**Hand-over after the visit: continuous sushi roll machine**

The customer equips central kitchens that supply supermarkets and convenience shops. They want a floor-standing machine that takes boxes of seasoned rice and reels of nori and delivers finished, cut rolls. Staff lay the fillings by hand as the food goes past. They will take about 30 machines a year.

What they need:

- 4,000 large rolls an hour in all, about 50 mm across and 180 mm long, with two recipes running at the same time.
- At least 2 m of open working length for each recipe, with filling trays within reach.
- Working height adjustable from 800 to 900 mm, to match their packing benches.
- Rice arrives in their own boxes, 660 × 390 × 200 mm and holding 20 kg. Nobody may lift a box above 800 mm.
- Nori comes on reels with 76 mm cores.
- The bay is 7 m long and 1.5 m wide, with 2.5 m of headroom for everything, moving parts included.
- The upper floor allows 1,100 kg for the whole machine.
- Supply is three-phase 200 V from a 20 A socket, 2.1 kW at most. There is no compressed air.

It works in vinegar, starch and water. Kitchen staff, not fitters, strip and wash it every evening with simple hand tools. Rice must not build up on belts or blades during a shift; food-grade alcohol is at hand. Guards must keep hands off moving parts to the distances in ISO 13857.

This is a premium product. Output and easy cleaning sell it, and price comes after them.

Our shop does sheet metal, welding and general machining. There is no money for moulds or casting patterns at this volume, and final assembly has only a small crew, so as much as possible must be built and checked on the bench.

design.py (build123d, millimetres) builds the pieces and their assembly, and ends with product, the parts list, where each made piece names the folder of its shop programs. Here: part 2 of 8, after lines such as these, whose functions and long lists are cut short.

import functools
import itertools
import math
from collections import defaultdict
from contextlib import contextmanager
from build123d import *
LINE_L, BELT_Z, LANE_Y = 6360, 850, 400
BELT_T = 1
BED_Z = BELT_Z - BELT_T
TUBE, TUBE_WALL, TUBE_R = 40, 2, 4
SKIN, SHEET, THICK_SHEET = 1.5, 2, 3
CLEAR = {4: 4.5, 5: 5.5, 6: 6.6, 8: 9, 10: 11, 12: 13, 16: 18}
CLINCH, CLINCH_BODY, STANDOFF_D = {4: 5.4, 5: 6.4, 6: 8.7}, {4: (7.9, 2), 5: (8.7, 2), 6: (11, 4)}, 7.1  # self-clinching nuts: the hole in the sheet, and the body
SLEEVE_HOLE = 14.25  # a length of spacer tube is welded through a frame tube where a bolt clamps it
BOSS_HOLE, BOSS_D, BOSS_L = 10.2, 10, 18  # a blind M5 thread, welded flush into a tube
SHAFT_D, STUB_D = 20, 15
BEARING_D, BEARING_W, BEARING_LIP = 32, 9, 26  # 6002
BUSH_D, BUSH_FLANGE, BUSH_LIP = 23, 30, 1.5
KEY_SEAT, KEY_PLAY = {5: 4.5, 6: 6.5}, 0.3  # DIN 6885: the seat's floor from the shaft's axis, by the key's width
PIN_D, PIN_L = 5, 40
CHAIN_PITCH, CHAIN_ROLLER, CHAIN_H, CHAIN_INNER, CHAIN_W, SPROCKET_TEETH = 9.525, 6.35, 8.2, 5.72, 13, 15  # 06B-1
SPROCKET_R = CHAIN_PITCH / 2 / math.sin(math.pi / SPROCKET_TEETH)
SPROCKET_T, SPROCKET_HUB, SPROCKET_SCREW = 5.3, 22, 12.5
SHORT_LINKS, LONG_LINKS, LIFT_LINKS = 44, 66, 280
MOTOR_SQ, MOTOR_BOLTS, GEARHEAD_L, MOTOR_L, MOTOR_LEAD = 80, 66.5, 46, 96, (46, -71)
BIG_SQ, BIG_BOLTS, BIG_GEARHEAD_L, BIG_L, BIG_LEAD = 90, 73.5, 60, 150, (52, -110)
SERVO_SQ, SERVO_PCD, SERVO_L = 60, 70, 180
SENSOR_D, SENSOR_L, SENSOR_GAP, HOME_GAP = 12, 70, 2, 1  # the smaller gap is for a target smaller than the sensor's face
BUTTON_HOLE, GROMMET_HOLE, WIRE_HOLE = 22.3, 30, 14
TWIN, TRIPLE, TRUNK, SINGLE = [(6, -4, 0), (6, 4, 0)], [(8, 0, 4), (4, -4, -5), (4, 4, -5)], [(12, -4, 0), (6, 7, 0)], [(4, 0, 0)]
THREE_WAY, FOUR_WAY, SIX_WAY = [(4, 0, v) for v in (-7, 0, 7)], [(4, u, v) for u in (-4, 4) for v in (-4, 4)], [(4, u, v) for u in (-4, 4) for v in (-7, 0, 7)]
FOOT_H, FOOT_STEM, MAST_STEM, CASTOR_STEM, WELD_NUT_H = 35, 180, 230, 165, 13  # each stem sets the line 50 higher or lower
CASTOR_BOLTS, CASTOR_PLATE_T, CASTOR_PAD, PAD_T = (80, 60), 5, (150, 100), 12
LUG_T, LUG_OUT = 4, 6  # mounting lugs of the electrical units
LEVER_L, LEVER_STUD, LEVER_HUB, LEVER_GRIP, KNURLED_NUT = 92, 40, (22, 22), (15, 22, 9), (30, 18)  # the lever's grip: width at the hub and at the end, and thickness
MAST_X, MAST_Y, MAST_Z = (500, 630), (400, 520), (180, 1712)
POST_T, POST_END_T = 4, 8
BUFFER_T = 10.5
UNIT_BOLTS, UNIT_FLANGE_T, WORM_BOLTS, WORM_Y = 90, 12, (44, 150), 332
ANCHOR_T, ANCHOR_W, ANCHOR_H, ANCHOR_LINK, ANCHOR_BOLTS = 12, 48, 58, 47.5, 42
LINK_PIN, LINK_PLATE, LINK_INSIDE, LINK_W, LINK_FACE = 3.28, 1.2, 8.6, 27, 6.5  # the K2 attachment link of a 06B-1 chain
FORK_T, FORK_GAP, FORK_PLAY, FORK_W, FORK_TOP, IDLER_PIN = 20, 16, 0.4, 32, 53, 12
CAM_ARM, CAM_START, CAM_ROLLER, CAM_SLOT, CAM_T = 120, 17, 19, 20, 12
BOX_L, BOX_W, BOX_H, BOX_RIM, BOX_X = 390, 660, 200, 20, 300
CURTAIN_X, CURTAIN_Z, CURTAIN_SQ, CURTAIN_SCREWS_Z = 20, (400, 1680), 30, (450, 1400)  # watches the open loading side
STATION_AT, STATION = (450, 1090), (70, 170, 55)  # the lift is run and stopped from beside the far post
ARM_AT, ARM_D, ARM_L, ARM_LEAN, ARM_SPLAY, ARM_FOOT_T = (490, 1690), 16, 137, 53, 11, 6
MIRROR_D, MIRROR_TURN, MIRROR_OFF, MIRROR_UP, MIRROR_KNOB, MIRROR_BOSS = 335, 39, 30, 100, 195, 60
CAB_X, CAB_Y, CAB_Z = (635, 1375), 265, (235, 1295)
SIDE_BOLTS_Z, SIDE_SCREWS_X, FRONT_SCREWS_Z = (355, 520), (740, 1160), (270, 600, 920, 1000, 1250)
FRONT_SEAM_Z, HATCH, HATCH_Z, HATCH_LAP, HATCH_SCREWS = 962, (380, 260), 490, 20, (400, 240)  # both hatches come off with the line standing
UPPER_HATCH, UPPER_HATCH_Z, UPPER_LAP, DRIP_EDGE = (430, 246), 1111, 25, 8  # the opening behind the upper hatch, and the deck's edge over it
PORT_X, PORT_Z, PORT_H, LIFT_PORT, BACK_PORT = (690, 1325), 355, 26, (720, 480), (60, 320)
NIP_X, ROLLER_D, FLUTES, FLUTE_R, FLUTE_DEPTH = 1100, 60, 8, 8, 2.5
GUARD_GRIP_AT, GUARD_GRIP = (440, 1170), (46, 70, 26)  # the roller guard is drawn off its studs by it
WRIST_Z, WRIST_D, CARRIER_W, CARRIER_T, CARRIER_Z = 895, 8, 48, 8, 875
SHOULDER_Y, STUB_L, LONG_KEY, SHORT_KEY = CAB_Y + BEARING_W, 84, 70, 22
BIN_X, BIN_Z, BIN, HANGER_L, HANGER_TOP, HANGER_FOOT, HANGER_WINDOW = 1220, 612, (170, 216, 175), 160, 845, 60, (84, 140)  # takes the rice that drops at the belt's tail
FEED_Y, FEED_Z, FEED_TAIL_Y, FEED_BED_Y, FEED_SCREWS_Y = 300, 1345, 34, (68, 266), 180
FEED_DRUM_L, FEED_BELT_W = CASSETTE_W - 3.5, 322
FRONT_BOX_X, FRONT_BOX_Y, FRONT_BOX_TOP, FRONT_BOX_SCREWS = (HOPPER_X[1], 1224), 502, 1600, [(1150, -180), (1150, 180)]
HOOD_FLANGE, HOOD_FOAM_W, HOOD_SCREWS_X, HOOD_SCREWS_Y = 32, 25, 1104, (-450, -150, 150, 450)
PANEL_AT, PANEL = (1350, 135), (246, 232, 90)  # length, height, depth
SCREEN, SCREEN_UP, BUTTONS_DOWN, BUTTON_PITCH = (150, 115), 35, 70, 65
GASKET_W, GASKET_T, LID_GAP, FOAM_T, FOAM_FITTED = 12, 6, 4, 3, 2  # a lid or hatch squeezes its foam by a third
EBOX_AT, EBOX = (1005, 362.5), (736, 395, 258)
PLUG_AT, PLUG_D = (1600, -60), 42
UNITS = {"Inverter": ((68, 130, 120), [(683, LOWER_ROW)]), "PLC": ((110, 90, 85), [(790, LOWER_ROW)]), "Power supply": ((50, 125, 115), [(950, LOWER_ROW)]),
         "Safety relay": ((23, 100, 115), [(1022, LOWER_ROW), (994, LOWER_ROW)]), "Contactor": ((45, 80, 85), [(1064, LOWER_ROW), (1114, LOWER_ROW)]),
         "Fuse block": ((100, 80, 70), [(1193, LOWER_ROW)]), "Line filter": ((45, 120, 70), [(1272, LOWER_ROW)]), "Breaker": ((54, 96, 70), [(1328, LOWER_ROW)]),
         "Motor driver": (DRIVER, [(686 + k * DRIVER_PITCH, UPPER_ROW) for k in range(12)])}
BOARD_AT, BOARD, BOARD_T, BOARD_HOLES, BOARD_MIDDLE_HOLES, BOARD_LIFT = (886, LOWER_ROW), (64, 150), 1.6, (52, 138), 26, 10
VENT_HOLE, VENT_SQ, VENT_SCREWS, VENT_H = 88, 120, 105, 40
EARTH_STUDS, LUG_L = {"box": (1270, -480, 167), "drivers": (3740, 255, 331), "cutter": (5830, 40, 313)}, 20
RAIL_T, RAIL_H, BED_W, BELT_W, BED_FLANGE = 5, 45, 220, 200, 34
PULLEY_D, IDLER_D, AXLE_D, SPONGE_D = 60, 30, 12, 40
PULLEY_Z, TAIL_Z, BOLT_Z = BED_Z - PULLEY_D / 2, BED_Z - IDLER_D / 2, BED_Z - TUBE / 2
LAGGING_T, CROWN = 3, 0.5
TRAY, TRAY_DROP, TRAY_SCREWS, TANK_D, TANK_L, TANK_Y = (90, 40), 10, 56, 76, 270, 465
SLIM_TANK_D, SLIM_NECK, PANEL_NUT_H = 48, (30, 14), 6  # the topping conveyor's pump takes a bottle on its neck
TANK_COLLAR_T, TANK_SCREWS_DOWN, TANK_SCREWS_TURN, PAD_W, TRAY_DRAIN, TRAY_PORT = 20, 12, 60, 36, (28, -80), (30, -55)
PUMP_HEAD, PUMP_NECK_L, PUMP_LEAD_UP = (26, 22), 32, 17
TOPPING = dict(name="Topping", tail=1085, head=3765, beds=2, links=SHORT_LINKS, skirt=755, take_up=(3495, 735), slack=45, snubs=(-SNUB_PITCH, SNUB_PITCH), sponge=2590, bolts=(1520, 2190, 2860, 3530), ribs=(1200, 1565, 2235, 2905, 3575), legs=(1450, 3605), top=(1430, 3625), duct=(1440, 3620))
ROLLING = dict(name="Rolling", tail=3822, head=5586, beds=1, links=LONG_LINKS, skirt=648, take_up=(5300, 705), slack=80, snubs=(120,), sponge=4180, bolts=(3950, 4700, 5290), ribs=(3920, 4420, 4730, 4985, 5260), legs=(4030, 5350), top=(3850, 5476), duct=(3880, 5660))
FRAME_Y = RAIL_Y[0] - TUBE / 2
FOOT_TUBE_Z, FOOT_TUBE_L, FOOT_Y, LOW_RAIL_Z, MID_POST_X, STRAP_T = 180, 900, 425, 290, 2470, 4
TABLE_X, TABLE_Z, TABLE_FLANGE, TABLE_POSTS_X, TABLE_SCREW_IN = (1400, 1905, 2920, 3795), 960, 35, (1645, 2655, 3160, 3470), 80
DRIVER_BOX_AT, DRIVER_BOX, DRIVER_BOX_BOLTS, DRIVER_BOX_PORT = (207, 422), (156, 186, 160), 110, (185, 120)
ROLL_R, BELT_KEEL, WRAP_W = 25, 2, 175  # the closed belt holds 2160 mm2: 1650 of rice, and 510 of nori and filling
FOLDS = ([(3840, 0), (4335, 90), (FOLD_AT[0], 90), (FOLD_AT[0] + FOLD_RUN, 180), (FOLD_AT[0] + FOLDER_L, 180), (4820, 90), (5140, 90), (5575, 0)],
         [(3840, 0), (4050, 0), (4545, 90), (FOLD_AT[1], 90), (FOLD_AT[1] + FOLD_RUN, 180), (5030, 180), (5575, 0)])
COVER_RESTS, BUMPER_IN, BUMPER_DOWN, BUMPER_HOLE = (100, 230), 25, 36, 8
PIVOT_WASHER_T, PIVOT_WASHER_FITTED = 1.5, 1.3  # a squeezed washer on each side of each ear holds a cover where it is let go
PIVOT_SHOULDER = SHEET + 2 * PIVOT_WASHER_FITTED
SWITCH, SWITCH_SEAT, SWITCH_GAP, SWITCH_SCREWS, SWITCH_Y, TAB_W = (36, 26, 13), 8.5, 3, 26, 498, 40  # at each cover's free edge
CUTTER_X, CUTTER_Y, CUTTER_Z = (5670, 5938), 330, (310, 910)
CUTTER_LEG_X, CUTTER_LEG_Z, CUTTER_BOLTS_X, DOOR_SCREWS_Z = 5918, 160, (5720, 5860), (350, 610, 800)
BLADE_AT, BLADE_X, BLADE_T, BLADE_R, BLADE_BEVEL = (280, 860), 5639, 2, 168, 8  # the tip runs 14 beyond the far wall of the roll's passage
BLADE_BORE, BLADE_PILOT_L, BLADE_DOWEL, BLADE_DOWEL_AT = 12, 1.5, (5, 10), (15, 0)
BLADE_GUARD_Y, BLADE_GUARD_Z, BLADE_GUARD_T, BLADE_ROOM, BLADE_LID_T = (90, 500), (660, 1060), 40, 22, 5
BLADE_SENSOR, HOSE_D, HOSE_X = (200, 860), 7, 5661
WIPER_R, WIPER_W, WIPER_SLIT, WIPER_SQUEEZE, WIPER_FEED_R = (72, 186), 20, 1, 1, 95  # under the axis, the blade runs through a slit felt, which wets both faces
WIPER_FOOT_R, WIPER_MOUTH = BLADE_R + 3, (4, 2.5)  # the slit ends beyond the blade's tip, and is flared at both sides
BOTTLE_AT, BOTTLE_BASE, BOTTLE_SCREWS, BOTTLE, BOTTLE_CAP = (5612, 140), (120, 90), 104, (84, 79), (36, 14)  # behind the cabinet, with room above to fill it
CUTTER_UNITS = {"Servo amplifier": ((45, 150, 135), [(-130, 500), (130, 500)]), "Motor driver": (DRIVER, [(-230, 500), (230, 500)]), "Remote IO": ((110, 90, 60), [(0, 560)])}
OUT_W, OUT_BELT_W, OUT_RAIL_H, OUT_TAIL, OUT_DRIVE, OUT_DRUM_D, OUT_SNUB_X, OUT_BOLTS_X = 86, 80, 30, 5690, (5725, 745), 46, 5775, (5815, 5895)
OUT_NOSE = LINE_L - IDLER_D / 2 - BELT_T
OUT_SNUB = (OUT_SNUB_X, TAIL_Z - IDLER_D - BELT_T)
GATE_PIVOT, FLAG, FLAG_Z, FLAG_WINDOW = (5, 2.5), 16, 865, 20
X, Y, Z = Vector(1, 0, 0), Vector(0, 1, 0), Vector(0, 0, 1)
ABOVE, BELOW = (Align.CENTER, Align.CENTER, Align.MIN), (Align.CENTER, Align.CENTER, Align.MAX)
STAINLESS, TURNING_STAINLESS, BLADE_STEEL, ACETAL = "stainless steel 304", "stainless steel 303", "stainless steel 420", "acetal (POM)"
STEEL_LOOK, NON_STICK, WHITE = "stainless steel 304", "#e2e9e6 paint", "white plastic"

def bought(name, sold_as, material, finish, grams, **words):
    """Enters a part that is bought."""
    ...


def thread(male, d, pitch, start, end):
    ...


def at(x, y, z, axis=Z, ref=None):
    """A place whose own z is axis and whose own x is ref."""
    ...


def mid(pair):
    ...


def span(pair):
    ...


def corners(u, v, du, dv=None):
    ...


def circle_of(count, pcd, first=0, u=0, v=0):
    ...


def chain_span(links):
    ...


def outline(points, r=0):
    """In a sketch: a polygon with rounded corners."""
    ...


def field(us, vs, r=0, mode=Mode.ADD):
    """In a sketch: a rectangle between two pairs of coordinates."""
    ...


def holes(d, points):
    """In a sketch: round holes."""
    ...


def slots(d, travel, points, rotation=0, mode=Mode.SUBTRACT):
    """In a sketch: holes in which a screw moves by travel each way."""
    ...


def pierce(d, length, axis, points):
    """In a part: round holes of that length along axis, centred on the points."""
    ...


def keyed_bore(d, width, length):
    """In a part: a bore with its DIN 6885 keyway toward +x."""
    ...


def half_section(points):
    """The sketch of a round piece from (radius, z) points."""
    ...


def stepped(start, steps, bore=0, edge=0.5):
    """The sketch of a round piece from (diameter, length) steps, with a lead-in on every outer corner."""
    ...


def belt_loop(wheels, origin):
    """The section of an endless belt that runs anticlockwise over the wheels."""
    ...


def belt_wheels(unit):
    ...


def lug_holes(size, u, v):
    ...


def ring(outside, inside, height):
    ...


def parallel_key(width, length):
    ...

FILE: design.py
@bought("Blade dowel", f"ISO2338 {BLADE_DOWEL[0]}x{BLADE_DOWEL[1]}", STAINLESS, STEEL_LOOK, 1.5)
def make_blade_dowel():
    with BuildPart() as pin:
        revolve(stepped(0, [BLADE_DOWEL]), Axis.Z)
    return pin.part


def sprocket(bore, key):
    """06B-1 with 15 teeth; a gap points along +x, the hub along +z."""
    seat = CHAIN_ROLLER / 2 + 0.05
    with BuildPart() as wheel:
        with BuildSketch():
            Circle(24.8)
            with PolarLocations(SPROCKET_R, SPROCKET_TEETH):
                Circle(seat, mode=Mode.SUBTRACT)
                Polygon((-1.3, 2.9), (-1.3, -2.9), (2.5, -4.9), (2.5, 4.9), align=None, mode=Mode.SUBTRACT)
        extrude(amount=SPROCKET_T / 2, both=True)
        if key:
            Cylinder(17, SPROCKET_HUB, align=ABOVE)
            keyed_bore(bore, key, 60)
            pierce(5, 12, X, [(14, 0, SPROCKET_SCREW)])
        else:
            Cylinder(bore / 2, 20, mode=Mode.SUBTRACT)
    return wheel.part


@bought("Sprocket", "sprocket 06B-1, 15 teeth, bore 15, keyway 5", "steel C45", "steel", 168, threads=[thread(False, 5, 0.8, (17, 0, SPROCKET_SCREW), (9.8, 0, SPROCKET_SCREW))])
def make_sprocket():
    return sprocket(STUB_D, 5)


@bought("Lift sprocket", "sprocket 06B-1, 15 teeth, bore 20, keyway 6", "steel C45", "steel", 140, threads=[thread(False, 5, 0.8, (17, 0, SPROCKET_SCREW), (12.8, 0, SPROCKET_SCREW))])
def make_lift_sprocket():
    return sprocket(SHAFT_D, 6)


IDLER_SPROCKET = "idler sprocket 06B-1, 15 teeth, with ball bearing, bore 12"


@bought("Idler sprocket", IDLER_SPROCKET, "steel C45", "steel", 60)
def make_idler_sprocket():
    return sprocket(18.1, 0)


@bought("Idler sprocket hub", IDLER_SPROCKET, "bearing steel 100Cr6", "bright steel", 25)
def make_idler_sprocket_hub():
    cheek = (FORK_GAP - SPROCKET_T) / 2 - 0.1
    with BuildPart() as hub:
        revolve(stepped(-FORK_GAP / 2, [(22, cheek), (18, FORK_GAP - 2 * cheek), (22, cheek)], IDLER_PIN), Axis.Z)
    return hub.part


def roller_chain(links):
    """Round two sprockets on the x axis; rollers stand at +y on the first and at -y on the second. The side plates are continuous."""
    length, run = chain_span(links), (links - SPROCKET_TEETH) / 2
    half = [Vector(k * CHAIN_PITCH, SPROCKET_R) if k < run else Vector(length, 0) + Vector(0, SPROCKET_R).rotate(Axis.Z, (run - k) * 360 / SPROCKET_TEETH) for k in range(links // 2)]
    with BuildPart() as chain:
        with BuildSketch(Plane.XY.offset(-CHAIN_W / 2), Plane.XY.offset(CHAIN_INNER / 2)):
            with Locations((length / 2, 0)):
                SlotCenterToCenter(length, 2 * SPROCKET_R + CHAIN_H)
                SlotCenterToCenter(length, 2 * SPROCKET_R - CHAIN_H, mode=Mode.SUBTRACT)
        extrude(amount=(CHAIN_W - CHAIN_INNER) / 2)
        with Locations(*half, *(Vector(length, 0) - p for p in half)):
            Cylinder(CHAIN_ROLLER / 2, CHAIN_INNER)
    return chain.part


@bought("Short chain", f"roller chain 06B-1, simplex, {SHORT_LINKS} pitches", "steel", "grey steel", 172)
def make_short_chain():
    return roller_chain(SHORT_LINKS)


@bought("Long chain", f"roller chain 06B-1, simplex, {LONG_LINKS} pitches", "steel", "grey steel", 258)
def make_long_chain():
    return roller_chain(LONG_LINKS)


@bought("Lift chain", f"roller chain 06B-1, simplex, {LIFT_LINKS} pitches", "steel", "grey steel", 1090)
def make_lift_chain():
    with BuildPart() as chain:
        add(roller_chain(LIFT_LINKS))
        pierce(LINK_PIN, 2 * CHAIN_W, Z, [((ANCHOR_LINK + k / 2) * CHAIN_PITCH, SPROCKET_R, 0) for k in (-1, 1)])
        with Locations(*[(ANCHOR_LINK * CHAIN_PITCH, SPROCKET_R, k * (LINK_INSIDE + CHAIN_W) / 2) for k in (-1, 1)]):
            Box(CHAIN_PITCH + CHAIN_H + 0.2, CHAIN_H + 2, CHAIN_W, mode=Mode.SUBTRACT)  # here the attachment link's plates are the outer ones
    return chain.part


@functools.cache
def make_gearmotor_case():
    with BuildPart() as case:
        with BuildSketch():
            RectangleRounded(MOTOR_SQ, MOTOR_SQ, 6)
            holes(CLEAR[6], corners(0, 0, MOTOR_BOLTS))
        extrude(amount=-GEARHEAD_L)
        revolve(stepped(-MOTOR_L, [(72, MOTOR_L - GEARHEAD_L + 3)], edge=3), Axis.Z)
        with Locations(at(MOTOR_LEAD[0], 0, MOTOR_LEAD[1], X)):
            Cylinder(7, 14, align=BELOW)
        pierce(34, 4, Z, [(0, 0, 0)])
        pierce(25.1, 40.2, Z, [(0, 0, -22)])
        pierce(29, 4.2, Z, [(0, 0, -40)])
    return case.part


@functools.cache
def make_gearmotor_output():
    with BuildPart() as sleeve:
        revolve(stepped(-42, [(28.8, 4), (25, 36)]), Axis.Z)
        keyed_bore(STUB_D, 5, 76)
    return sleeve.part


for use, ratio in (("Rice", 100), ("Knife", 15), ("Discharge", 50)):
    sold_as = f"brushless hollow-shaft gear motor 200 V 60 W, 80 to 4000 rpm, 80 mm face, {ratio}:1, with Hall sensors"
    bought(f"{use} motor case", sold_as, "aluminium", "dark grey paint", 1650)(make_gearmotor_case)
    bought(f"{use} motor output", sold_as, "steel", "bright steel", 110)(make_gearmotor_output)

BELT_MOTOR = "brushless gear motor 200 V 90 W, 80 to 3000 rpm, 90 mm face, 75:1, with Hall sensors"


@bought("Belt motor case", BELT_MOTOR, "aluminium", "dark grey paint", 2900, threads=[thread(False, 8, 1.25, (u, v, 0), (u, v, -16)) for u, v in corners(0, 0, BIG_BOLTS)])
def make_belt_motor_case():
    with BuildPart() as case:
        with BuildSketch():
            RectangleRounded(BIG_SQ, BIG_SQ, 6)
        extrude(amount=-BIG_GEARHEAD_L)
        revolve(stepped(-BIG_L, [(84, BIG_L - BIG_GEARHEAD_L + 3)], edge=3), Axis.Z)
        Cylinder(17, 3, align=ABOVE)
        with Locations(at(BIG_LEAD[0], 0, BIG_LEAD[1], X)):
            Cylinder(7, 14, align=BELOW)
        pierce(8, 32, Z, [(u, v, 0) for u, v in corners(0, 0, BIG_BOLTS)])
        pierce(STUB_D + 0.1, 60.2, Z, [(0, 0, 0)])
        pierce(20.2, 4.2, Z, [(0, 0, -28)])
    return case.part


@bought("Belt motor shaft", BELT_MOTOR, "steel", "bright steel", 110)
def make_belt_motor_shaft():
    with BuildPart() as shaft:
        revolve(stepped(-30, [(20, 4), (STUB_D, 72)]), Axis.Z)
        with Locations((KEY_SEAT[5], 0, 33)):
            add(parallel_key(5, SHORT_KEY))
    return shaft.part


SERVO = "AC servo 200 V 200 W with encoder, holding brake and 5:1 hollow-shaft planetary gear, 60 mm flange"


@bought("Servo case", SERVO, "aluminium", "black paint", 2200)
def make_servo_case():
    with BuildPart() as case:
        with BuildSketch():
            RectangleRounded(SERVO_SQ, SERVO_SQ, 4)
            holes(CLEAR[5], circle_of(4, SERVO_PCD, 45))
        extrude(amount=-10)
        revolve(stepped(-SERVO_L, [(52, 28), (58, 88), (54, 6), (58, 58), (BEARING_D - 0.05, 3)]), Axis.Z)
        with Locations(at(38, 0, 40 - SERVO_L, X)):
            Cylinder(8, 12, align=BELOW)
        pierce(25.1, 46.2, Z, [(0, 0, -19)])
        pierce(29, 4.2, Z, [(0, 0, -40)])
    return case.part


bought("Servo output", SERVO, "steel", "bright steel", 110)(make_gearmotor_output)
WORM_MOTOR = "worm gear motor size 50, 60:1, 72 N m, hollow shaft sleeved to 20, three-phase 200 V 370 W brake motor"


@bought("Lift motor case", WORM_MOTOR, "aluminium", "grey paint", 10300, threads=[thread(False, 8, 1.25, (u, v, 0), (u, v, -14)) for u, v in corners(0, 0, *WORM_BOLTS)])
def make_lift_motor_case():
    middle = WORM_Y - MAST_Y[0]
    with BuildPart() as case:
        with BuildSketch():
            RectangleRounded(64, 170, 10)
            holes(8, corners(0, 0, *WORM_BOLTS))
        extrude(amount=-14)
        Cylinder(30, 26, align=BELOW)
        with BuildSketch(Plane.XY.offset(middle)):
            field((-60, 84), (-60, 60), 12)
        extrude(amount=46, both=True)
        with BuildSketch(Plane(origin=(50, 60, middle), z_dir=Y)):
            Circle(33)
        extrude(amount=45)
        with BuildSketch(Plane(origin=(50, 105, middle), z_dir=Y)):
            Circle(58)
        extrude(amount=190)
        with Locations((-18, 150, middle)):
            Box(34, 60, 60)  # terminal box
        pierce(35.1, 240, Z, [(0, 0, 0)])
        pierce(42.2, 20.2, Z, [(0, 0, middle)])
    return case.part


@bought("Lift motor output", WORM_MOTOR, "steel", "bright steel", 550)
def make_lift_motor_output():
    with BuildPart() as sleeve:
        revolve(stepped(WORM_Y - MAST_Y[0] - 46, [(35, 36), (42, 20), (35, 36)]), Axis.Z)
        keyed_bore(SHAFT_D, 6, 240)
    return sleeve.part


FLANGE_UNIT, UNIT_SCREW = "two-bolt flange bearing, sealed, bore 20, bolts 90 apart", 29


@bought("Flange unit housing", FLANGE_UNIT, "cast iron", "green paint", 390)
def make_flange_unit_housing():
    with BuildPart() as housing:
        with BuildSketch():
            Circle(30)
            with GridLocations(UNIT_BOLTS, 1, 2, 1):
                Circle(11.5)
            make_hull()
            holes(12, [(-UNIT_BOLTS / 2, 0), (UNIT_BOLTS / 2, 0)])
        extrude(amount=UNIT_FLANGE_T)
        Cone(29.5, 27, 25.5, align=ABOVE)
        pierce(28.3, 60, Z, [(0, 0, 0)])
        pierce(34.2, 8.2, Z, [(0, 0, 15)])
    return housing.part


@bought("Flange unit inner ring", FLANGE_UNIT, "bearing steel 100Cr6", "bright steel", 72, threads=[thread(False, 5, 0.8, (14.1, 0, UNIT_SCREW), (10, 0, UNIT_SCREW))])
def make_flange_unit_inner_ring():
    with BuildPart() as inner:
        revolve(stepped(2.3, [(28.2, 8.7), (34, 8), (28.2, 14.3)], SHAFT_D), Axis.Z)
        pierce(5, 10, X, [(12, 0, UNIT_SCREW)])
    return inner.part


@bought("Cam follower", "stud cam follower 19 x 11, stud M8 x 20, stainless", BLADE_STEEL, "bright steel", 29, threads=[thread(True, 8, 1.25, (0, 0, -10), (0, 0, -20))])
def make_cam_follower():
    with BuildPart() as follower:
        revolve(stepped(-20, [(8, 20), (13, 1), (CAM_ROLLER, 11)]), Axis.Z)
    return follower.part


@bought("Buffer", "rubber buffer ring for a 20 mm rod, 30 x 10.5", "rubber", "black rubber", 5)
def make_buffer():
    return ring(BUSH_FLANGE, SHAFT_D - 0.6, BUFFER_T)


@bought("Wrist screw", "shoulder screw 8 x 12, M6, ISO 7379, stainless", STAINLESS, STEEL_LOOK, 12, threads=[thread(True, 6, 1, (0, 0, 0), (0, 0, -9))])
def make_wrist_screw():
    with BuildPart() as screw:
        revolve(stepped(-9, [(6, 9), (WRIST_D - 0.05, 12), (13, 5.5)], edge=0.3), Axis.Z)
    return screw.part


@bought("Pivot screw", "knurled shoulder screw 7 x 4.6, M5, head 24 x 5, black", STAINLESS, "blackened steel", 19, threads=[thread(True, 5, 0.8, (0, 0, 0), (0, 0, -8))])
def make_pivot_screw():
    with BuildPart() as screw:
        revolve(stepped(-8, [(5, 8), (6.9, PIVOT_SHOULDER), (24, 5)], edge=0.3), Axis.Z)
    return screw.part


@bought("Gate screw", "shoulder screw 5 x 2.5, M4, head 9 x 4, stainless", STAINLESS, STEEL_LOOK, 3, threads=[thread(True, 4, 0.7, (0, 0, 0), (0, 0, -6))])
def make_gate_screw():
    with BuildPart() as screw:
        revolve(stepped(-6, [(4, 6), GATE_PIVOT, (9, 4)], edge=0.3), Axis.Z)
    return screw.part


@bought("Pivot washer", "friction washer 7 x 22 x 1.5, food-grade nbr, self-adhesive on one face", "rubber", "black rubber", 0.6)
def make_pivot_washer():
    return ring(22, 7, PIVOT_WASHER_T)


@bought("Wall bumper", "push-in bumper 30 x 10 for an 8 mm hole, food-grade nbr", "rubber", "black rubber", 8)
def make_wall_bumper():
    with BuildPart() as bumper:
        revolve(stepped(-SHEET - 4, [(BUMPER_HOLE + 2, 4), (BUMPER_HOLE, SHEET), (30, 10)], edge=0.8), Axis.Z)
    return bumper.part


def star_knob(size, d, stud):
    """DIN 6336: with a stud of that length, or without one and with a threaded bush."""
    with BuildPart() as knob:
        Cylinder(0.175 * size, 0.33 * size, align=ABOVE)
        with BuildSketch(Plane.XY.offset(0.33 * size)):
            Circle(size / 2)
            with PolarLocations(0.56 * size, 7):
                Circle(0.14 * size, mode=Mode.SUBTRACT)
        extrude(amount=0.32 * size)
        if stud:
            Cylinder(d / 2, stud, align=BELOW)
        else:
            Cylinder(d / 2, 14, align=ABOVE, mode=Mode.SUBTRACT)
    return knob.part


@bought("Knurled nut", "knurled nut M8 with collar, DIN 466, stainless", STAINLESS, STEEL_LOOK, 45, threads=[thread(False, 8, 1.25, (0, 0, 0), (0, 0, KNURLED_NUT[1]))])
def make_knurled_nut():
    with BuildPart() as nut:
        revolve(stepped(0, [(16, KNURLED_NUT[1] - 6), (KNURLED_NUT[0], 6)], 8), Axis.Z)
    return nut.part


@bought("Drawer knob", "star knob 40, M8x16 stud, DIN 6336, red", "PA6-GF30", "red plastic", 29, threads=[thread(True, 8, 1.25, (0, 0, 0), (0, 0, -16))])
def make_drawer_knob():
    return star_knob(40, 8, 16)


@bought("Clamp lever", "flat adjustable hand lever 92, M8x40 stainless stud", "PA6-GF30", "black plastic", 60, threads=[thread(True, 8, 1.25, (0, 0, 0), (0, 0, -LEVER_STUD))])
def make_clamp_lever():
    """Its grip points along x; lifted, it is set to another angle."""
    (hub, height), (root, end, t) = LEVER_HUB, LEVER_GRIP
    with BuildPart() as lever:
        revolve(stepped(-LEVER_STUD, [(8, LEVER_STUD), (14, 6), (hub, height - 6)]), Axis.Z)
        with BuildSketch(Plane.XY.offset(height - 1)):
            Polygon((0, -root / 2), (LEVER_L - end / 2, -end / 2), (LEVER_L - end / 2, end / 2), (0, root / 2), align=None)
            with Locations((LEVER_L - end / 2, 0)):
                Circle(end / 2)
        extrude(amount=-t)
    return lever.part


@bought("Oval grip", "oval grip knob 70 x 46, M5x10 stainless stud", "PA6-GF30", "black plastic", 45, threads=[thread(True, 5, 0.8, (0, 0, 0), (0, 0, -10))])
def make_oval_grip():
    width, height, t = GUARD_GRIP
    with BuildPart() as grip:
        revolve(stepped(-10, [(5, 10), (18, 12)]), Axis.Z)
        with BuildSketch(Plane.XY.offset(10)):
            SlotOverall(height, width)
        extrude(amount=t)
        fillet(grip.faces().sort_by(Axis.Z)[-1].edges(), 8)
    return grip.part


@bought("Crumb bin", "food container 6 l, polypropylene", "PP", WHITE, 290)
def make_crumb_bin():
    length, width, height = BIN
    with BuildPart() as tub:
        with BuildSketch():
            RectangleRounded(length, width, 12)
        extrude(amount=height)
        with BuildSketch(Plane.XY.offset(SHEET)):
            RectangleRounded(length - 2 * SHEET, width - 2 * SHEET, 12 - SHEET)
        extrude(amount=height, mode=Mode.SUBTRACT)
    return tub.part


@bought("Take-up knob", "star knob 40, M8 through thread, DIN 6336 D", "PA6-GF30", "black plastic", 22, threads=[thread(False, 8, 1.25, (0, 0, 0), (0, 0, 14))])
def make_take_up_knob():
    with BuildPart() as knob:
        add(star_knob(40, 8, 0))
        with Locations((0, 0, 14)):
            Cylinder(CLEAR[8] / 2, 14, align=ABOVE, mode=Mode.SUBTRACT)
    return knob.part


@bought("Star screw", "star knob 40, M8x16 stud, DIN 6336", "PA6-GF30", "black plastic", 29, threads=[thread(True, 8, 1.25, (0, 0, 0), (0, 0, -16))])
def make_star_screw():
    return star_knob(40, 8, 16)


@bought("Axle knob", "star knob 32, M6x16 stud, DIN 6336", "PA6-GF30", "black plastic", 16, threads=[thread(True, 6, 1, (0, 0, 0), (0, 0, -16))])
def make_axle_knob():
    return star_knob(32, 6, 16)


@bought("Small star screw", "star knob 25, M5x10 stud, DIN 6336", "PA6-GF30", "black plastic", 8, threads=[thread(True, 5, 0.8, (0, 0, 0), (0, 0, -10))])
def make_small_star_screw():
    return star_knob(25, 5, 10)


@bought("Lock screw", "star knob 25, M5x30 stud, DIN 6336", "PA6-GF30", "black plastic", 11, threads=[thread(True, 5, 0.8, (0, 0, 0), (0, 0, -30))])
def make_lock_screw():
    return star_knob(25, 5, 30)


def foot_on(stem):
    with BuildPart() as foot:
        revolve(half_section([(0, 0), (40, 0), (40, 6), (14, 22), (8, 26), (8, FOOT_H + stem), (0, FOOT_H + stem)]), Axis.Z)
        with BuildSketch(Plane.XY.offset(FOOT_H)):
            RegularPolygon(12, 6, major_radius=False)
        extrude(amount=-9)
    return foot.part


@bought("Levelling foot", f"levelling foot M16 x {FOOT_STEM}, fixed base 80, stainless, 800 kg", STAINLESS, STEEL_LOOK, 480, threads=[thread(True, 16, 2, (0, 0, FOOT_H), (0, 0, FOOT_H + FOOT_STEM))])
def make_levelling_foot():
    return foot_on(FOOT_STEM)


@bought("Mast foot", f"levelling foot M16 x {MAST_STEM}, fixed base 80, stainless, 800 kg", STAINLESS, STEEL_LOOK, 560, threads=[thread(True, 16, 2, (0, 0, FOOT_H), (0, 0, FOOT_H + MAST_STEM))])
def make_mast_foot():
    return foot_on(MAST_STEM)


def castor_fork(wheel, tread, height, trail, plate):
    with BuildPart() as fork:
        if plate:
            with BuildSketch():
                RectangleRounded(100, 85, 8)
                holes(CLEAR[8], corners(0, 0, *CASTOR_BOLTS))
            extrude(amount=-CASTOR_PLATE_T)
        else:
            Cylinder(8, CASTOR_STEM, align=ABOVE)
        crown, axle = 0.13 * wheel, wheel / 2 - height
        Cylinder(0.7 * tread + 4, crown, align=BELOW)
        with BuildSketch(Plane.XZ.offset(tread / 2 + 0.5), Plane.XZ.offset(-tread / 2 - 3.5)):
            outline([(0.13 * wheel, 2 - crown), (-0.15 * wheel, 2 - crown), (-trail - 10, axle - 9), (9 - trail, axle - 9)])
        extrude(amount=3)
        with Locations(at(-trail, 0, axle, Y)):
            Cylinder(4, tread + 12)
    return fork.part


def castor_wheel(wheel, tread):
    with BuildPart() as piece:
        revolve(stepped(-tread / 2, [(wheel, tread)], 8.1, 0.12 * tread), Axis.Z)
    return piece.part


CASTOR, BIG_WHEEL = "washdown swivel castor 125 x 37, four bolts 80 x 60, 200 kg", (125, 37, 155, 38)
STEM_CASTOR, SMALL_WHEEL = f"levelling castor 50 x 20, stem M16 x {CASTOR_STEM}, 50 kg", (50, 20, 70, 18)


@bought("Castor fork", CASTOR, "zinc steel", "zinc steel", 730)
def make_castor_fork():
    return castor_fork(*BIG_WHEEL, True)


@bought("Castor wheel", CASTOR, "PA6", "#4a5a70 plastic", 360)
def make_castor_wheel():
    return castor_wheel(*BIG_WHEEL[:2])


@bought("Stem castor fork", STEM_CASTOR, "zinc steel", "zinc steel", 340, threads=[thread(True, 16, 2, (0, 0, 0), (0, 0, CASTOR_STEM))])
def make_stem_castor_fork():
    return castor_fork(*SMALL_WHEEL, False)


@bought("Stem castor wheel", STEM_CASTOR, "PA6", "dark grey plastic", 40)
def make_stem_castor_wheel():
    return castor_wheel(*SMALL_WHEEL[:2])


@bought("Rice box", "rice box 660 x 390 x 200, food grade", "PP", "white plastic", 2300)
def make_rice_box():
    with BuildPart() as box:
        for wall, mode in ((0, Mode.ADD), (4, Mode.SUBTRACT)):
            with BuildSketch(Plane.XY.offset(wall)):
                RectangleRounded(BOX_L - 60 - 2 * wall, BOX_W - 60 - 2 * wall, 35)
            with BuildSketch(Plane.XY.offset(BOX_H)):
                RectangleRounded(BOX_L - 2 * BOX_RIM + 8 - 2 * wall, BOX_W - 2 * BOX_RIM + 8 - 2 * wall, 35)
            loft(mode=mode)
            if not wall:
                with BuildSketch(Plane.XY.offset(BOX_H)):
                    RectangleRounded(BOX_L, BOX_W, 45)
                extrude(amount=-8)
    return box.part


MIRROR = "convex inspection mirror 335, acrylic, with socket arm"


@bought("Mirror frame", MIRROR, "ABS", "#d9683a plastic", 700, threads=[thread(False, 8, 1.25, (-MIRROR_KNOB, 0, -MIRROR_OFF - 20), (-MIRROR_KNOB, 0, -MIRROR_OFF - ARM_D / 2))])
def make_mirror_frame():
    r = MIRROR_D / 2
    with BuildPart() as frame:
        revolve(half_section([(0, -20), (60, -20), (r - 2, -9), (r, -6), (r, 2), (r - 3, 5), (r - 9, 5), (r - 9, -4), (0, -4)]), Axis.Z)
        with Locations(at(15, 0, -MIRROR_OFF, X)):
            Cylinder(13, MIRROR_KNOB + 35, align=BELOW)
        with Locations((0, 0, -18)):
            Box(MIRROR_BOSS, MIRROR_BOSS, MIRROR_OFF, align=BELOW)
        with Locations((-MIRROR_KNOB, 0, -MIRROR_OFF)):
            Cylinder(9, 20, align=BELOW)
        pierce(ARM_D + 0.1, 240, X, [(-MIRROR_UP - 120, 0, -MIRROR_OFF)])
        pierce(8, 20, Z, [(-MIRROR_KNOB, 0, -MIRROR_OFF - 12)])
    return frame.part


@bought("Mirror face", MIRROR, "acrylic", "chrome", 250)
def make_mirror_face():
    r = MIRROR_D / 2 - 9
    with BuildPart() as face:
        with BuildSketch(Plane.XZ):
            with BuildLine():
                Polyline((0, 14), (0, -4), (r, -4), (r, 0))
                TangentArc((0, 14), (r, 0), tangent=(1, 0))
            make_face()
        revolve(axis=Axis.Z)
    return face.part


def flat_belt(wheels, width):
    with BuildPart() as belt:
        extrude(belt_loop(wheels, wheels[0][:2]), amount=width / 2, both=True)
    return belt.part


@bought("Feed belt", "endless conveyor belt, food-grade polyurethane, 322 x 1", "TPU", WHITE, 280)
def make_feed_belt():
    return flat_belt([(FEED_Y, FEED_Z, ROLLER_D / 2), (FEED_TAIL_Y, FEED_Z, ROLLER_D / 2)], FEED_BELT_W)


@bought("Topping belt", "endless conveyor belt, food-grade polyurethane, 200 x 1", "TPU", WHITE, 1300)
def make_topping_belt():
    return flat_belt(belt_wheels(TOPPING), BELT_W)


@bought("Discharge belt", "endless conveyor belt, food-grade polyurethane, 80 x 1", "TPU", WHITE, 150)
def make_discharge_belt():
    return flat_belt([(*OUT_DRIVE, OUT_DRUM_D / 2), (*OUT_SNUB, -IDLER_D / 2), (OUT_NOSE, TAIL_Z, IDLER_D / 2), (OUT_TAIL, TAIL_Z, IDLER_D / 2)], OUT_BELT_W)


def edge_angle(folds, x):
    """Between two stations the belt's edge swings round at an even speed, which stretches it least."""
    radius, free = ROLL_R + BELT_T / 2, WRAP_W / 2 - BELT_KEEL
    (start, first), (end, last) = next((a, b) for a, b in zip(folds, folds[1:]) if x <= b[0])
    before, after = ((free - radius * math.radians(angle)) ** 2 for angle in (first, last))
    return math.degrees((free - math.sqrt(before + (after - before) * (x - start) / (end - start))) / radius)


def folded_belt(x, left, right):
    """The wrapping belt across its width, with each edge wrapped round the roll by its angle."""
    def point(along, radius):
        angle = math.radians(left if along < 0 else right)
        past = max(abs(along) - BELT_KEEL, 0)
        turn = min(past / (ROLL_R + BELT_T / 2), angle)
        rest = past - turn * (ROLL_R + BELT_T / 2)
        out = min(abs(along), BELT_KEEL) + radius * math.sin(turn) + rest * math.cos(turn)
        return out * math.copysign(1, along), BELT_Z - PULLEY_Z + ROLL_R - radius * math.cos(turn) + rest * math.sin(turn)

    stations = [WRAP_W * k / 40 for k in range(-20, 21)]
    with BuildSketch(Plane(origin=(x - ROLLING["head"], 0, 0), x_dir=Z, z_dir=-X)) as section:
        with BuildLine():
            top, under = (Spline(*[point(s, r) for s in stations]) for r in (ROLL_R, ROLL_R + BELT_T))
            Line(top @ 0, under @ 0)
            Line(top @ 1, under @ 1)
        make_face()
    return section.sketch

@bought("Wrapping belt", "endless wrapping belt, elastic food-grade polyurethane without fabric, 175 x 1, up to 6% stretch", "TPU", WHITE, 765)
def make_wrapping_belt():
    """Its edges stretch by 4% at most, where the second one opens."""
    bends = sorted({x for folds in FOLDS for x, _ in folds})
    stations = [a + (b - a) * k / parts for a, b in zip(bends, bends[1:]) for parts in [math.ceil((b - a) / 50)] for k in range(parts)] + bends[-1:]
    with BuildPart() as belt:
        extrude(belt_loop(belt_wheels(ROLLING), (ROLLING["head"], PULLEY_Z)), amount=WRAP_W / 2, both=True)
        with Locations((mid(bends) - ROLLING["head"], BELT_Z - PULLEY_Z)):
            Box(span(bends), 6, WRAP_W + 2, mode=Mode.SUBTRACT)
        loft([folded_belt(x, *(edge_angle(folds, x) for folds in FOLDS)) for x in stations], ruled=True)
    return belt.part


@bought("Sponge roller", "PVA sponge roller 40 x 218 on a plastic core, bore 12.2", "foam", "#e8e4d0 plastic", 60)
def make_sponge_roller():
    with BuildPart() as roller:
        revolve(stepped(1 - BED_W / 2, [(18, 9), (SPONGE_D, BELT_W), (18, 9)], AXLE_D + 0.2), Axis.Z)
    return roller.part


def lagging(length, d=PULLEY_D):
    """The crown keeps the belt in the middle."""
    r, bore = d / 2, d / 2 - LAGGING_T + 0.02
    with BuildPart() as sleeve:
        revolve(half_section([(bore, -length / 2), (r - CROWN, -length / 2), (r, -length / 4), (r, length / 4), (r - CROWN, length / 2), (bore, length / 2)]), Axis.Z)
    return sleeve.part


@bought("Pulley lagging", "roller sleeve 60 x 54 x 216, crowned, food-grade nbr 65 Shore A", "rubber", "white rubber", 140)
def make_pulley_lagging():
    return lagging(BED_W - 4)


@bought("Feed lagging", "roller sleeve 60 x 54 x 325, crowned, food-grade nbr 65 Shore A", "rubber", "white rubber", 210)
def make_feed_lagging():
    return lagging(FEED_DRUM_L)


@bought("Discharge lagging", "roller sleeve 46 x 40 x 83, crowned, food-grade nbr 65 Shore A, punched for the pin", "rubber", "white rubber", 40)
def make_discharge_lagging():
    with BuildPart() as sleeve:
        add(lagging(OUT_W - 3, OUT_DRUM_D))
        pierce(PIN_D + 1, OUT_DRUM_D + 2, X, [(0, 0, 0)])
    return sleeve.part


@bought("Sponge pump", "sealed solenoid dosing pump for alcohol, 24 V 3 W, 0.1 ml a stroke, M22 neck, with dip tube", "PP", WHITE, 70, threads=[thread(True, 22, 1.5, (0, 0, 0), (0, 0, -PUMP_NECK_L))])
def make_sponge_pump():
    """Its head gives the alcohol into the wetting pad."""
    with BuildPart() as pump:
        revolve(stepped(-TANK_L, [(6, TANK_L - PUMP_NECK_L), (22, PUMP_NECK_L), PUMP_HEAD]), Axis.Z)
        pierce(4, 2 * (TANK_L - PUMP_NECK_L), Z, [(0, 0, -TANK_L)])
    return pump.part


@bought("Pump bottle", "reservoir bottle 0.4 l for the dosing pump, 48 across, with vented M22 neck", "HDPE", WHITE, 60, threads=[thread(False, 22, 1.5, (0, 0, 0), (0, 0, SLIM_NECK[1]))])
def make_pump_bottle():
    """The origin is in its mouth, and z points to its floor."""
    r, (neck, length) = SLIM_TANK_D / 2, SLIM_NECK
    with BuildPart() as bottle:
        revolve(half_section([(11, 0), (neck / 2, 0), (neck / 2, length), (r, 2 * length), (r, TANK_L - 3), (r - 3, TANK_L), (0, TANK_L), (0, TANK_L - SKIN),
                              (r - 3 - SKIN / 2, TANK_L - SKIN), (r - SKIN, TANK_L - 3 - SKIN / 2), (r - SKIN, 2 * length + SKIN / 2), (neck / 2 - SKIN, length + SKIN), (11, length)]), Axis.Z)
    return bottle.part


@bought("Wetting pad", f"felt block 200 x {PAD_W} x 28, punched for the pump and its cable", "felt", "white felt", 45)
def make_wetting_pad():
    """Spreads the alcohol over the sponge's whole width."""
    with BuildPart() as pad:
        with BuildSketch():
            Rectangle(BELT_W, PAD_W)
            holes(PUMP_HEAD[0] - 1, [(TANK_Y - LANE_Y, 0)])
            field((TANK_Y - LANE_Y - 4, TANK_Y - LANE_Y + 4), (0, PAD_W), mode=Mode.SUBTRACT)
        extrude(amount=TRAY_DROP + TRAY[1] - SHEET - SPONGE_D / 2)
    return pad.part


@bought("Blade wiper", "food-grade felt block 20 x 40, cut to length, slit and punched", "felt", "white felt", 25)
def make_blade_wiper():
    """The origin is on the blade's axis, at the guard's open face. The blade squeezes each lip by 0.5."""
    slit, half, (flare, mouth) = BLADE_X - BLADE_GUARD_X, WIPER_W / 2, WIPER_MOUTH
    with BuildPart() as wiper:
        with BuildSketch():
            slots(WIPER_W, (span(WIPER_R) - WIPER_W) / 2, [(0, -mid(WIPER_R))], 90, Mode.ADD)
        extrude(amount=BLADE_GUARD_T)
        with BuildSketch(Plane.XZ):
            lip = [(-half - 1, mouth), (flare - half, WIPER_SLIT / 2), (half - flare, WIPER_SLIT / 2), (half + 1, mouth)]
            Polygon(*((u, slit - v) for u, v in lip), *((u, slit + v) for u, v in reversed(lip)), align=None)
        extrude(amount=WIPER_FOOT_R, mode=Mode.SUBTRACT)
        pierce(HOSE_D, 2 * (WIPER_R[1] - WIPER_FEED_R), Y, [(0, -WIPER_R[1], HOSE_X - BLADE_GUARD_X)])
    return wiper.part


@bought("Alcohol dispenser", "alcohol tank 0.5 l with filler cap and sealed 24 V 3 W dosing pump, on a base", "HDPE", WHITE, 300)
def make_alcohol_dispenser():
    with BuildPart() as bottle:
        with BuildSketch():
            RectangleRounded(*BOTTLE_BASE, 8)
            holes(CLEAR[4], [(k * BOTTLE_SCREWS / 2, 0) for k in (-1, 1)])
        extrude(amount=LUG_T)
        with BuildSketch():
            RectangleRounded(BOTTLE[0], BOTTLE[0], 12)
        extrude(amount=BOTTLE[1])
        Cylinder(BOTTLE_CAP[0] / 2, BOTTLE[1] + BOTTLE_CAP[1], align=ABOVE)
    return bottle.part


def electrical_unit(size):
    """A case with a mounting lug at top and bottom, cooling slots, and two rows of terminals on its front."""
    width, height, depth = size
    with BuildPart() as unit:
        with BuildSketch():
            RectangleRounded(16, height + 4 * LUG_OUT, 3)
            holes(CLEAR[4], lug_holes(size, 0, 0))
        extrude(amount=LUG_T)
        Box(width, height, depth - 8, align=ABOVE)
        with Locations((0, -height / 4, depth), (0, height / 4, depth)):
            Box(width - 6, height / 4, 8, align=BELOW)
        with Locations((0, height / 2, depth / 2)):
            with GridLocations(7, 1, int(width / 10), 1):
                Box(2.5, 4, depth / 2, mode=Mode.SUBTRACT)
    return unit.part


UNIT_NAMES = {"Inverter": ("inverter, three-phase 200 V 0.4 kW 2.5 A, with brake output and two-channel safe torque off", "dark grey plastic", 800),
              "PLC": ("PLC 24 V 10 W, 24 inputs, 16 outputs, RS-485 and Ethernet", "dark grey plastic", 500),
              "Power supply": ("power supply, 200 V to 24 V 120 W 5 A", "aluminium", 600),
              "Safety relay": ("two-channel safety relay 24 V 2 W, with cross-short detection, reset and feedback inputs", "yellow plastic", 190),
              "Contactor": ("contactor, three poles 25 A, with mirror contact, coil 24 V 3 W", "grey plastic", 370),
              "Fuse block": ("fuse terminal block, 20 poles for 5 x 20 slow fuses, 250 V, 2 to 6.3 A", "grey plastic", 300),
              "Line filter": ("three-phase line filter 250 V 20 A", "aluminium", 600),
              "Breaker": ("earth-leakage breaker, three poles 20 A 30 mA", "light grey plastic", 450),
              "Motor driver": ("brushless motor driver 200 V 120 W 1.1 A, 3 A peak, RS-485", "black plastic", 450),
              "Servo amplifier": ("servo amplifier 200 V 200 W 1.5 A, 5 A peak, with brake output", "black plastic", 800),
              "Remote IO": ("remote safety input and output module 24 V 4 W, two channels in and out, RS-485", "grey plastic", 250)}
UNIT_SIZES = {name: size for name, (size, _) in {**UNITS, **CUTTER_UNITS}.items()}


@functools.cache
def make_unit(name):
    return electrical_unit(UNIT_SIZES[name])


for unit_name, (sold_as, finish, grams) in UNIT_NAMES.items():
    bought(unit_name, sold_as, "PC-ABS V0", finish, grams)(functools.partial(make_unit, unit_name))

SCREEN_HOLES = corners(0, 0, SCREEN[0] - 12, SCREEN[1] - 12)
TOUCH_PANEL = "touch panel 5.7 inch, 24 V 6 W, IP65"


@bought("Touch panel", TOUCH_PANEL, "PC-ABS V0", "light grey plastic", 520)
def make_touch_panel():
    with BuildPart() as panel:
        with BuildSketch():
            RectangleRounded(*SCREEN, 5)
            holes(CLEAR[4], SCREEN_HOLES)
        extrude(amount=LUG_T)
        Box(SCREEN[0] - 26, SCREEN[1] - 20, 35, align=BELOW)
        with Locations((0, 0, LUG_T)):
            Box(116, 87, 2, align=BELOW, mode=Mode.SUBTRACT)
    return panel.part


@bought("Touch screen", TOUCH_PANEL, "glass", "#4d565c plastic", 50)
def make_touch_screen():
    with BuildPart() as screen:
        with Locations((0, 0, LUG_T - 2)):
            Box(116, 87, 1.5, align=ABOVE)
    return screen.part


PANEL_THREAD = [thread(True, 22, 1.5, (0, 0, 0), (0, 0, -16))]


def panel_device(head):
    """For a 22.3 mm hole: a head of (diameter, height) steps on a threaded neck, with its terminals behind."""
    with BuildPart() as device:
        revolve(stepped(-40, [(20, 24), (22, 16), *head], edge=0.8), Axis.Z)
    return device.part


@bought("Emergency stop", "washdown mushroom stop switch, latching, 2 NC 24 V 3 A, for a 22 mm hole", "PA6", "red plastic", 56, threads=PANEL_THREAD)
def make_emergency_stop():
    return panel_device([(29.5, 11), (20, 9), (40, 19)])


@bought("Start button", "industrial push button 22 mm, momentary, raised, 2 NO, green", "PA6", "green plastic", 35, threads=PANEL_THREAD)
def make_start_button():
    return panel_device([(29.5, 11), (23, 7)])


@bought("Inch button", "industrial push button 22 mm, momentary, mushroom 40, 1 NO, black", "PA6", "black plastic", 45, threads=PANEL_THREAD)
def make_inch_button():
    return panel_device([(29.5, 14), (40, 16)])


@bought("Box vent", "membrane vent with hood, M22, IP66", "PA6", "black plastic", 20, threads=[thread(True, 22, 1.5, (0, 0, 0), (0, 0, -10))])
def make_box_vent():
    with BuildPart() as vent:
        revolve(stepped(-10, [(22, 10), (30, 6), (50, 16)], edge=1), Axis.Z)
        pierce(14, 32, Z, [(0, 0, -10)])
    return vent.part


@bought("Stop button", "industrial push button 22 mm, momentary, raised, 1 NC, red", "PA6", "red plastic", 35, threads=PANEL_THREAD)
def make_stop_button():
    return panel_device([(29.5, 11), (23, 7)])


@bought("Main switch", "rotary isolator 22 mm, three poles 20 A, lockable red grip", "PA6", "red plastic", 120, threads=PANEL_THREAD)
def make_main_switch():
    with BuildPart() as switch:
        add(panel_device([(48, 8), (36, 8)]))
        with Locations((0, 0, 16)):
            Box(10, 44, 16, align=ABOVE)
    return switch.part


@bought("Cable gland", "cable gland M22 x 1.5, cable 7 to 13 mm, nylon, IP68", "PA6", "black plastic", 14, threads=PANEL_THREAD)
def make_cable_gland():
    with BuildPart() as gland:
        revolve(stepped(-16, [(22, 16), (29, 6), (25, 22)], 13), Axis.Z)
    return gland.part


@bought("Panel nut", "panel nut M22 x 1.5", "PA6", "grey plastic", 4, threads=[thread(False, 22, 1.5, (0, 0, 0), (0, 0, 6))])
def make_panel_nut():
    return ring(29, 22, 6)


TOWER, TOWER_D, TOWER_POLE, TOWER_TIER = "modular signal tower 40, 24 V, 1 W a tier, 22 mm mount", 40, 140, 40


def lens():
    with BuildPart() as tier:
        revolve(stepped(0, [(TOWER_D, TOWER_TIER)], edge=2), Axis.Z)
    return tier.part


@bought("Tower base", TOWER, "ABS", "light grey plastic", 110, threads=PANEL_THREAD)
def make_tower_base():
    return panel_device([(44, 14), (TOWER_D - 2, TOWER_POLE - 14)])


@bought("Tower green lens", TOWER, "PC", "#35d68a plastic", 25)
def make_tower_green_lens():
    return lens()


@bought("Tower red lens", TOWER, "PC", "red plastic", 25)
def make_tower_red_lens():
    return lens()


@functools.cache
def make_sensor():
    with BuildPart() as sensor:
        revolve(stepped(-SENSOR_L, [(SENSOR_D, SENSOR_L)]), Axis.Z)
    return sensor.part


SENSOR_THREAD = [thread(True, SENSOR_D, 1, (0, 0, 0), (0, 0, -SENSOR_L))]
bought("Proximity switch", "inductive proximity switch M12 x 1, 4 mm on all metals, 24 V 10 mA", STAINLESS, STEEL_LOOK, 30, threads=SENSOR_THREAD)(make_sensor)
bought("Safety sensor", "inductive safety switch M12 x 1, on within 4 mm, two channels for series wiring, 24 V 20 mA, IP69K", STAINLESS, STEEL_LOOK, 35, threads=SENSOR_THREAD)(make_sensor)
bought("Photo sensor", "diffuse photo sensor M12 x 1, 24 V 20 mA", STAINLESS, STEEL_LOOK, 30, threads=SENSOR_THREAD)(make_sensor)


@functools.cache
def make_switch_block():
    with BuildPart() as switch:
        with BuildSketch():
            RectangleRounded(*SWITCH[:2], 3)
            holes(CLEAR[4], [(k * SWITCH_SCREWS / 2, 0) for k in (-1, 1)])
        extrude(amount=SWITCH[2])
        pierce(7.5, 2 * (SWITCH[2] - SWITCH_SEAT), Z, [(k * SWITCH_SCREWS / 2, 0, SWITCH[2]) for k in (-1, 1)])
    return switch.part


bought("Guard switch", "non-contact safety switch 36 x 26 x 13, on within 5 mm, 24 V 20 mA, two channels", "PBT-GF30", "black plastic", 30)(make_switch_block)
bought("Coded magnet", "coded magnet block 36 x 26 x 13", "PBT-GF30", "black plastic", 25)(make_switch_block)


@bought("Light curtain", "safety light curtain, emitter or receiver, type 4, 14 mm resolution, 30 x 30 x 1280, two channels, 24 V 4 W, IP67", "aluminium", "light grey paint", 1500,
        threads=[thread(False, 5, 0.8, (0, 0, z - CURTAIN_Z[0]), (0, -10, z - CURTAIN_Z[0])) for z in CURTAIN_SCREWS_Z])
def make_light_curtain():
    """Its back is on y = 0, and its window looks along -y."""
    with BuildPart() as bar:
        with BuildSketch():
            field((-CURTAIN_SQ / 2, CURTAIN_SQ / 2), (-CURTAIN_SQ, 0), 4)
            field((-7, 7), (-CURTAIN_SQ - 1, 1 - CURTAIN_SQ), mode=Mode.SUBTRACT)
        extrude(amount=span(CURTAIN_Z))
        pierce(5, 20, Y, [(0, 0, z - CURTAIN_Z[0]) for z in CURTAIN_SCREWS_Z])
    return bar.part


LIFT_STATION = "control station with a latching mushroom stop, 2 NC, and hold-to-run buttons for up and down, 24 V 3 A, IP66"


@bought("Lift station", LIFT_STATION, "PC-ABS V0", "light grey plastic", 330)
def make_lift_station():
    width, height, depth = STATION
    with BuildPart() as station:
        with BuildSketch():
            RectangleRounded(16, height + 4 * LUG_OUT, 3)
            holes(CLEAR[4], lug_holes(STATION, 0, 0))
        extrude(amount=LUG_T)
        with BuildSketch():
            RectangleRounded(width, height, 8)
        extrude(amount=depth)
        with Locations((0, 0, depth), (0, -height / 3, depth)):
            Cylinder(14, 12, align=ABOVE)
    return station.part


@bought("Lift stop", LIFT_STATION, "PA6", "red plastic", 30)
def make_lift_stop():
    with BuildPart() as button:
        revolve(stepped(0, [(29.5, 11), (20, 9), (40, 19)], edge=0.8), Axis.Z)
    return button.part


def gasket(length, height):
    """At its free thickness; the face with the round edges sticks in the lid."""
    with BuildPart() as frame:
        with BuildSketch(Plane.YZ):
            RectangleRounded(height - 0.2, 2 * GASKET_T, SHEET + 0.1)
        extrude(amount=length / 2, both=True)
        split(bisect_by=Plane.XY, keep=Keep.TOP)
        Box(length - 2 * GASKET_W, height - 2 * GASKET_W, 3 * GASKET_T, mode=Mode.SUBTRACT)
    return frame.part


GASKET = f"self-adhesive EPDM foam strip {GASKET_W} x {GASKET_T}, laid as a frame"


@bought("Electrical box gasket", GASKET, "foam", "black rubber", 24)
def make_electrical_box_gasket():
    return gasket(*EBOX[:2])


@bought("Panel gasket", GASKET, "foam", "black rubber", 10)
def make_panel_gasket():
    return gasket(*PANEL[:2])


@bought("Driver box gasket", GASKET, "foam", "black rubber", 7)
def make_driver_box_gasket():
    return gasket(*DRIVER_BOX[:2])


@bought("Cutter door gasket", GASKET, "foam", "black rubber", 27)
def make_cutter_door_gasket():
    return gasket(span(CUTTER_Z), 2 * CUTTER_Y)


FLAT_GASKET = f"self-adhesive EPDM foam sheet {FOAM_T}, cut and punched"
FRONT_SCREWS = [(k * (CAB_Y - TUBE / 2), z) for k in (-1, 1) for z in FRONT_SCREWS_Z]
UPPER_MIDDLE_SCREWS = [(0, UPPER_HATCH_Z + k * (UPPER_HATCH[1] + UPPER_LAP) / 2) for k in (-1, 1)]
UPPER_SCREWS = [(y, z) for y, z in FRONT_SCREWS if z > FRONT_SEAM_Z] + UPPER_MIDDLE_SCREWS


def flat_gasket(size, screws_at, window=None):
    """At its free thickness; the face z = 0 sticks on the hatch."""
    with BuildPart() as foam:
        with BuildSketch():
            Rectangle(*size)
            if window:
                RectangleRounded(*window, 10, mode=Mode.SUBTRACT)
            holes(CLEAR[5], screws_at)
        extrude(amount=-FOAM_T)
    return foam.part


@bought("Upper hatch gasket", FLAT_GASKET, "foam", "black rubber", 20)
def make_upper_hatch_gasket():
    return flat_gasket((2 * CAB_Y - 10, UPPER_HATCH[1] + 2 * UPPER_LAP), [(y, z - UPPER_HATCH_Z) for y, z in UPPER_SCREWS], UPPER_HATCH)


@bought("Lower hatch gasket", FLAT_GASKET, "foam", "black rubber", 11)
def make_lower_hatch_gasket():
    return flat_gasket([size + 2 * HATCH_LAP - 4 for size in HATCH], corners(0, 0, *HATCH_SCREWS), HATCH)


@bought("Front box gasket", FLAT_GASKET, "foam", "black rubber", 11)
def make_front_box_gasket():
    return flat_gasket((HOOD_FOAM_W, 2 * (FRONT_BOX_Y - SHEET) - 1), [(0, y) for y in HOOD_SCREWS_Y])


@bought("Port edging", "rubber edge strip for 4 mm, laid round the port", "rubber", "black rubber", 30, flexible=True)
def make_port_edging():
    with BuildPart() as edging:
        for off, start, t in ((4, -SHEET - 1.5, 1.5), (0, -SHEET, 2 * SHEET), (4, SHEET, 1.5)):
            with BuildSketch(Plane.XY.offset(start)):
                RectangleRounded(span(PORT_X) + 2 * off, PORT_H + 2 * off, 10 + off)
                RectangleRounded(span(PORT_X) - 3, PORT_H - 3, 8.5, mode=Mode.SUBTRACT)
            extrude(amount=t)
    return edging.part


def grommet(t, bores, hole=GROMMET_HOLE):
    with BuildPart() as piece:
        revolve(stepped(-t - 2, [(hole + 2, 2), (hole, t), (hole + 6, 2)], edge=0.4), Axis.Z)
        for d, u, v in bores:
            pierce(d, 12, Z, [(u, v, 0)])
    return piece.part


@bought("Grommet", "open snap-in grommet, hole 30, bore 24, for 2 mm sheet", "rubber", "black rubber", 4, flexible=True)
def make_grommet():
    """It drains a motor's pan."""
    return grommet(SHEET, [(24, 0, 0)])


@bought("Twin grommet", "sealing grommet for two 6 mm cables, hole 30, for 2 mm sheet", "rubber", "black rubber", 6, flexible=True)
def make_twin_grommet():
    return grommet(SHEET, TWIN)


@bought("Thick grommet", "sealing grommet for two 6 mm cables, hole 30, for 3 mm sheet", "rubber", "black rubber", 7, flexible=True)
def make_thick_grommet():
    return grommet(THICK_SHEET, TWIN)


@bought("Triple grommet", "sealing grommet for one 8 and two 4 mm cables, hole 30, for 2 mm sheet", "rubber", "black rubber", 6, flexible=True)
def make_triple_grommet():
    return grommet(SHEET, TRIPLE)


@bought("Thick triple grommet", "sealing grommet for one 8 and two 4 mm cables, hole 30, for 3 mm sheet", "rubber", "black rubber", 7, flexible=True)
def make_thick_triple_grommet():
    return grommet(THICK_SHEET, TRIPLE)


@bought("Trunk grommet", "sealing grommet for a 12 and a 6 mm cable, hole 30, for 2 mm sheet", "rubber", "black rubber", 5, flexible=True)
def make_trunk_grommet():
    return grommet(SHEET, TRUNK)


@bought("Thick trunk grommet", "sealing grommet for a 12 and a 6 mm cable, hole 30, for 3 mm sheet", "rubber", "black rubber", 6, flexible=True)
def make_thick_trunk_grommet():
    return grommet(THICK_SHEET, TRUNK)


@bought("Three-way grommet", "sealing grommet for three 4 mm cables, hole 30, for 3 mm sheet", "rubber", "black rubber", 7, flexible=True)
def make_three_way_grommet():
    return grommet(THICK_SHEET, THREE_WAY)


@bought("Four-way grommet", "sealing grommet for four 4 mm cables, hole 30, for 3 mm sheet", "rubber", "black rubber", 7, flexible=True)
def make_four_way_grommet():
    return grommet(THICK_SHEET, FOUR_WAY)


@bought("Six-way grommet", "sealing grommet for six 4 mm cables, hole 30, for 3 mm sheet", "rubber", "black rubber", 7, flexible=True)
def make_six_way_grommet():
    return grommet(THICK_SHEET, SIX_WAY)


@bought("Small grommet", "sealing grommet for a 4 mm cable, hole 14, for 2 mm sheet", "rubber", "black rubber", 1, flexible=True)
def make_small_grommet():
    return grommet(SHEET, SINGLE, WIRE_HOLE)


@bought("Post grommet", "sealing grommet for a 4 mm cable, hole 14, for 4 mm sheet", "rubber", "black rubber", 2, flexible=True)
def make_post_grommet():
    return grommet(POST_T, SINGLE, WIRE_HOLE)


def vent(fan):
    """A hood with its filter mat, screwed over a round hole; it opens toward -y."""
    with BuildPart() as hood:
        with BuildSketch():
            RectangleRounded(VENT_SQ, VENT_SQ, 6)
            holes(CLEAR[4], corners(0, 0, VENT_SCREWS))
        extrude(amount=LUG_T)
        with BuildSketch():
            RectangleRounded(VENT_HOLE + 6, VENT_HOLE + 6, 6)
        extrude(amount=VENT_H)
        pierce(VENT_HOLE, 2 * (VENT_H - 3), Z, [(0, 0, 0)])
        with Locations((0, -VENT_HOLE / 2, VENT_H - 16)):
            with GridLocations(8, 1, 9, 1):
                Box(5, 40, 20, mode=Mode.SUBTRACT)
        if fan:
            Cylinder(16, VENT_H, align=ABOVE)
            with Locations((0, 0, 8)):
                with PolarLocations(28, 7):
                    Box(27, 16, 1.5, rotation=(30, 0, 0))
    return hood.part


@bought("Filter fan", "filter fan 24 V 4 W, 55 m3/h, with washdown hood, IP55", "PC-ABS V0", "light grey plastic", 260)
def make_filter_fan():
    return vent(True)


@bought("Outlet filter", "outlet filter with washdown hood, IP55", "PC-ABS V0", "light grey plastic", 140)
def make_outlet_filter():
    return vent(False)


@bought("Mains plug", "mains plug 3P+E 250 V 20 A, locking, with cord grip", "PA6", "black plastic", 120)
def make_mains_plug():
    with BuildPart() as plug:
        revolve(stepped(0, [(22, 20), (PLUG_D, 55)], edge=3), Axis.Z)
        with Locations(*[(u, v, 75) for u, v in circle_of(4, 24)]):
            Cylinder(2.5, 18, align=ABOVE)
    return plug.part


@bought("Earth lug", "crimp ring lug, 2.5 mm2, for an M6 stud", "copper", "tin", 2)
def make_earth_lug():
    with BuildPart() as lug:
        with BuildSketch():
            Circle(6)
            field((0, LUG_L), (-2.5, 2.5))
            holes(6.4, [(0, 0)])
        extrude(amount=1)
        with Locations(at(LUG_L, 0, 2.6, X)):
            Cylinder(2.5, 8, align=BELOW)
    return lug.part


@bought("Board standoff", f"STANDOFF M4x{BOARD_LIFT + SHEET}", STAINLESS, STEEL_LOOK, 2.5)
def make_board_standoff():
    return ring(STANDOFF_D, 4, BOARD_LIFT + SHEET)


# ---------------------------------------------------------------- Tubes, caps and small plates of the welded frames

def square_tube(length, sleeves=(X, ()), bosses=(X, ()), stems=(X, ())):
    """40 x 40 x 2 along z. Holes are (axis, heights): through both walls for sleeves and stems, and through the wall that the axis points to for bosses."""
    with BuildPart() as tube:
        with BuildSketch():
            RectangleRounded(TUBE, TUBE, TUBE_R)
            RectangleRounded(TUBE - 2 * TUBE_WALL, TUBE - 2 * TUBE_WALL, TUBE_R - TUBE_WALL, mode=Mode.SUBTRACT)
        extrude(amount=length)
        for d, (axis, heights), off, depth in ((SLEEVE_HOLE, sleeves, 0, TUBE + 2), (CLEAR[16], stems, 0, TUBE + 2), (BOSS_HOLE, bosses, TUBE / 2, 3 * TUBE_WALL)):
            if heights:
                pierce(d, depth, axis, [axis * off + Z * z for z in heights])
    return tube.part


def round_tube(d, wall, length):
    return ring(d, d - 2 * wall, length)


def plate(length, width, t, r=2, drilled=()):
    """A rectangular plate about its middle. Holes are (diameter, points)."""
    with BuildPart() as piece:
        with BuildSketch():
            RectangleRounded(length, width, r)
            for d, points in drilled:
                holes(d, points)
        extrude(amount=t / 2, both=True)
    return piece.part


def less(values, start):
    return [v - start for v in values]


CAB_CROSS_L, FRAME_CROSS_L, LEG_Z = 2 * (CAB_Y - TUBE), 2 * FRAME_Y - TUBE, (FOOT_TUBE_Z + TUBE / 2, BED_Z - TUBE)
TABLE_RAIL_Z = TABLE_Z - SKIN - TUBE / 2
TABLE_SCREWS_X = [x for a, b in zip(TABLE_X, TABLE_X[1:]) for x in (a + TABLE_SCREW_IN, b - TABLE_SCREW_IN)]
BEAM_X = (ROLLING["legs"][1] + TUBE / 2, CUTTER_LEG_X - TUBE / 2)
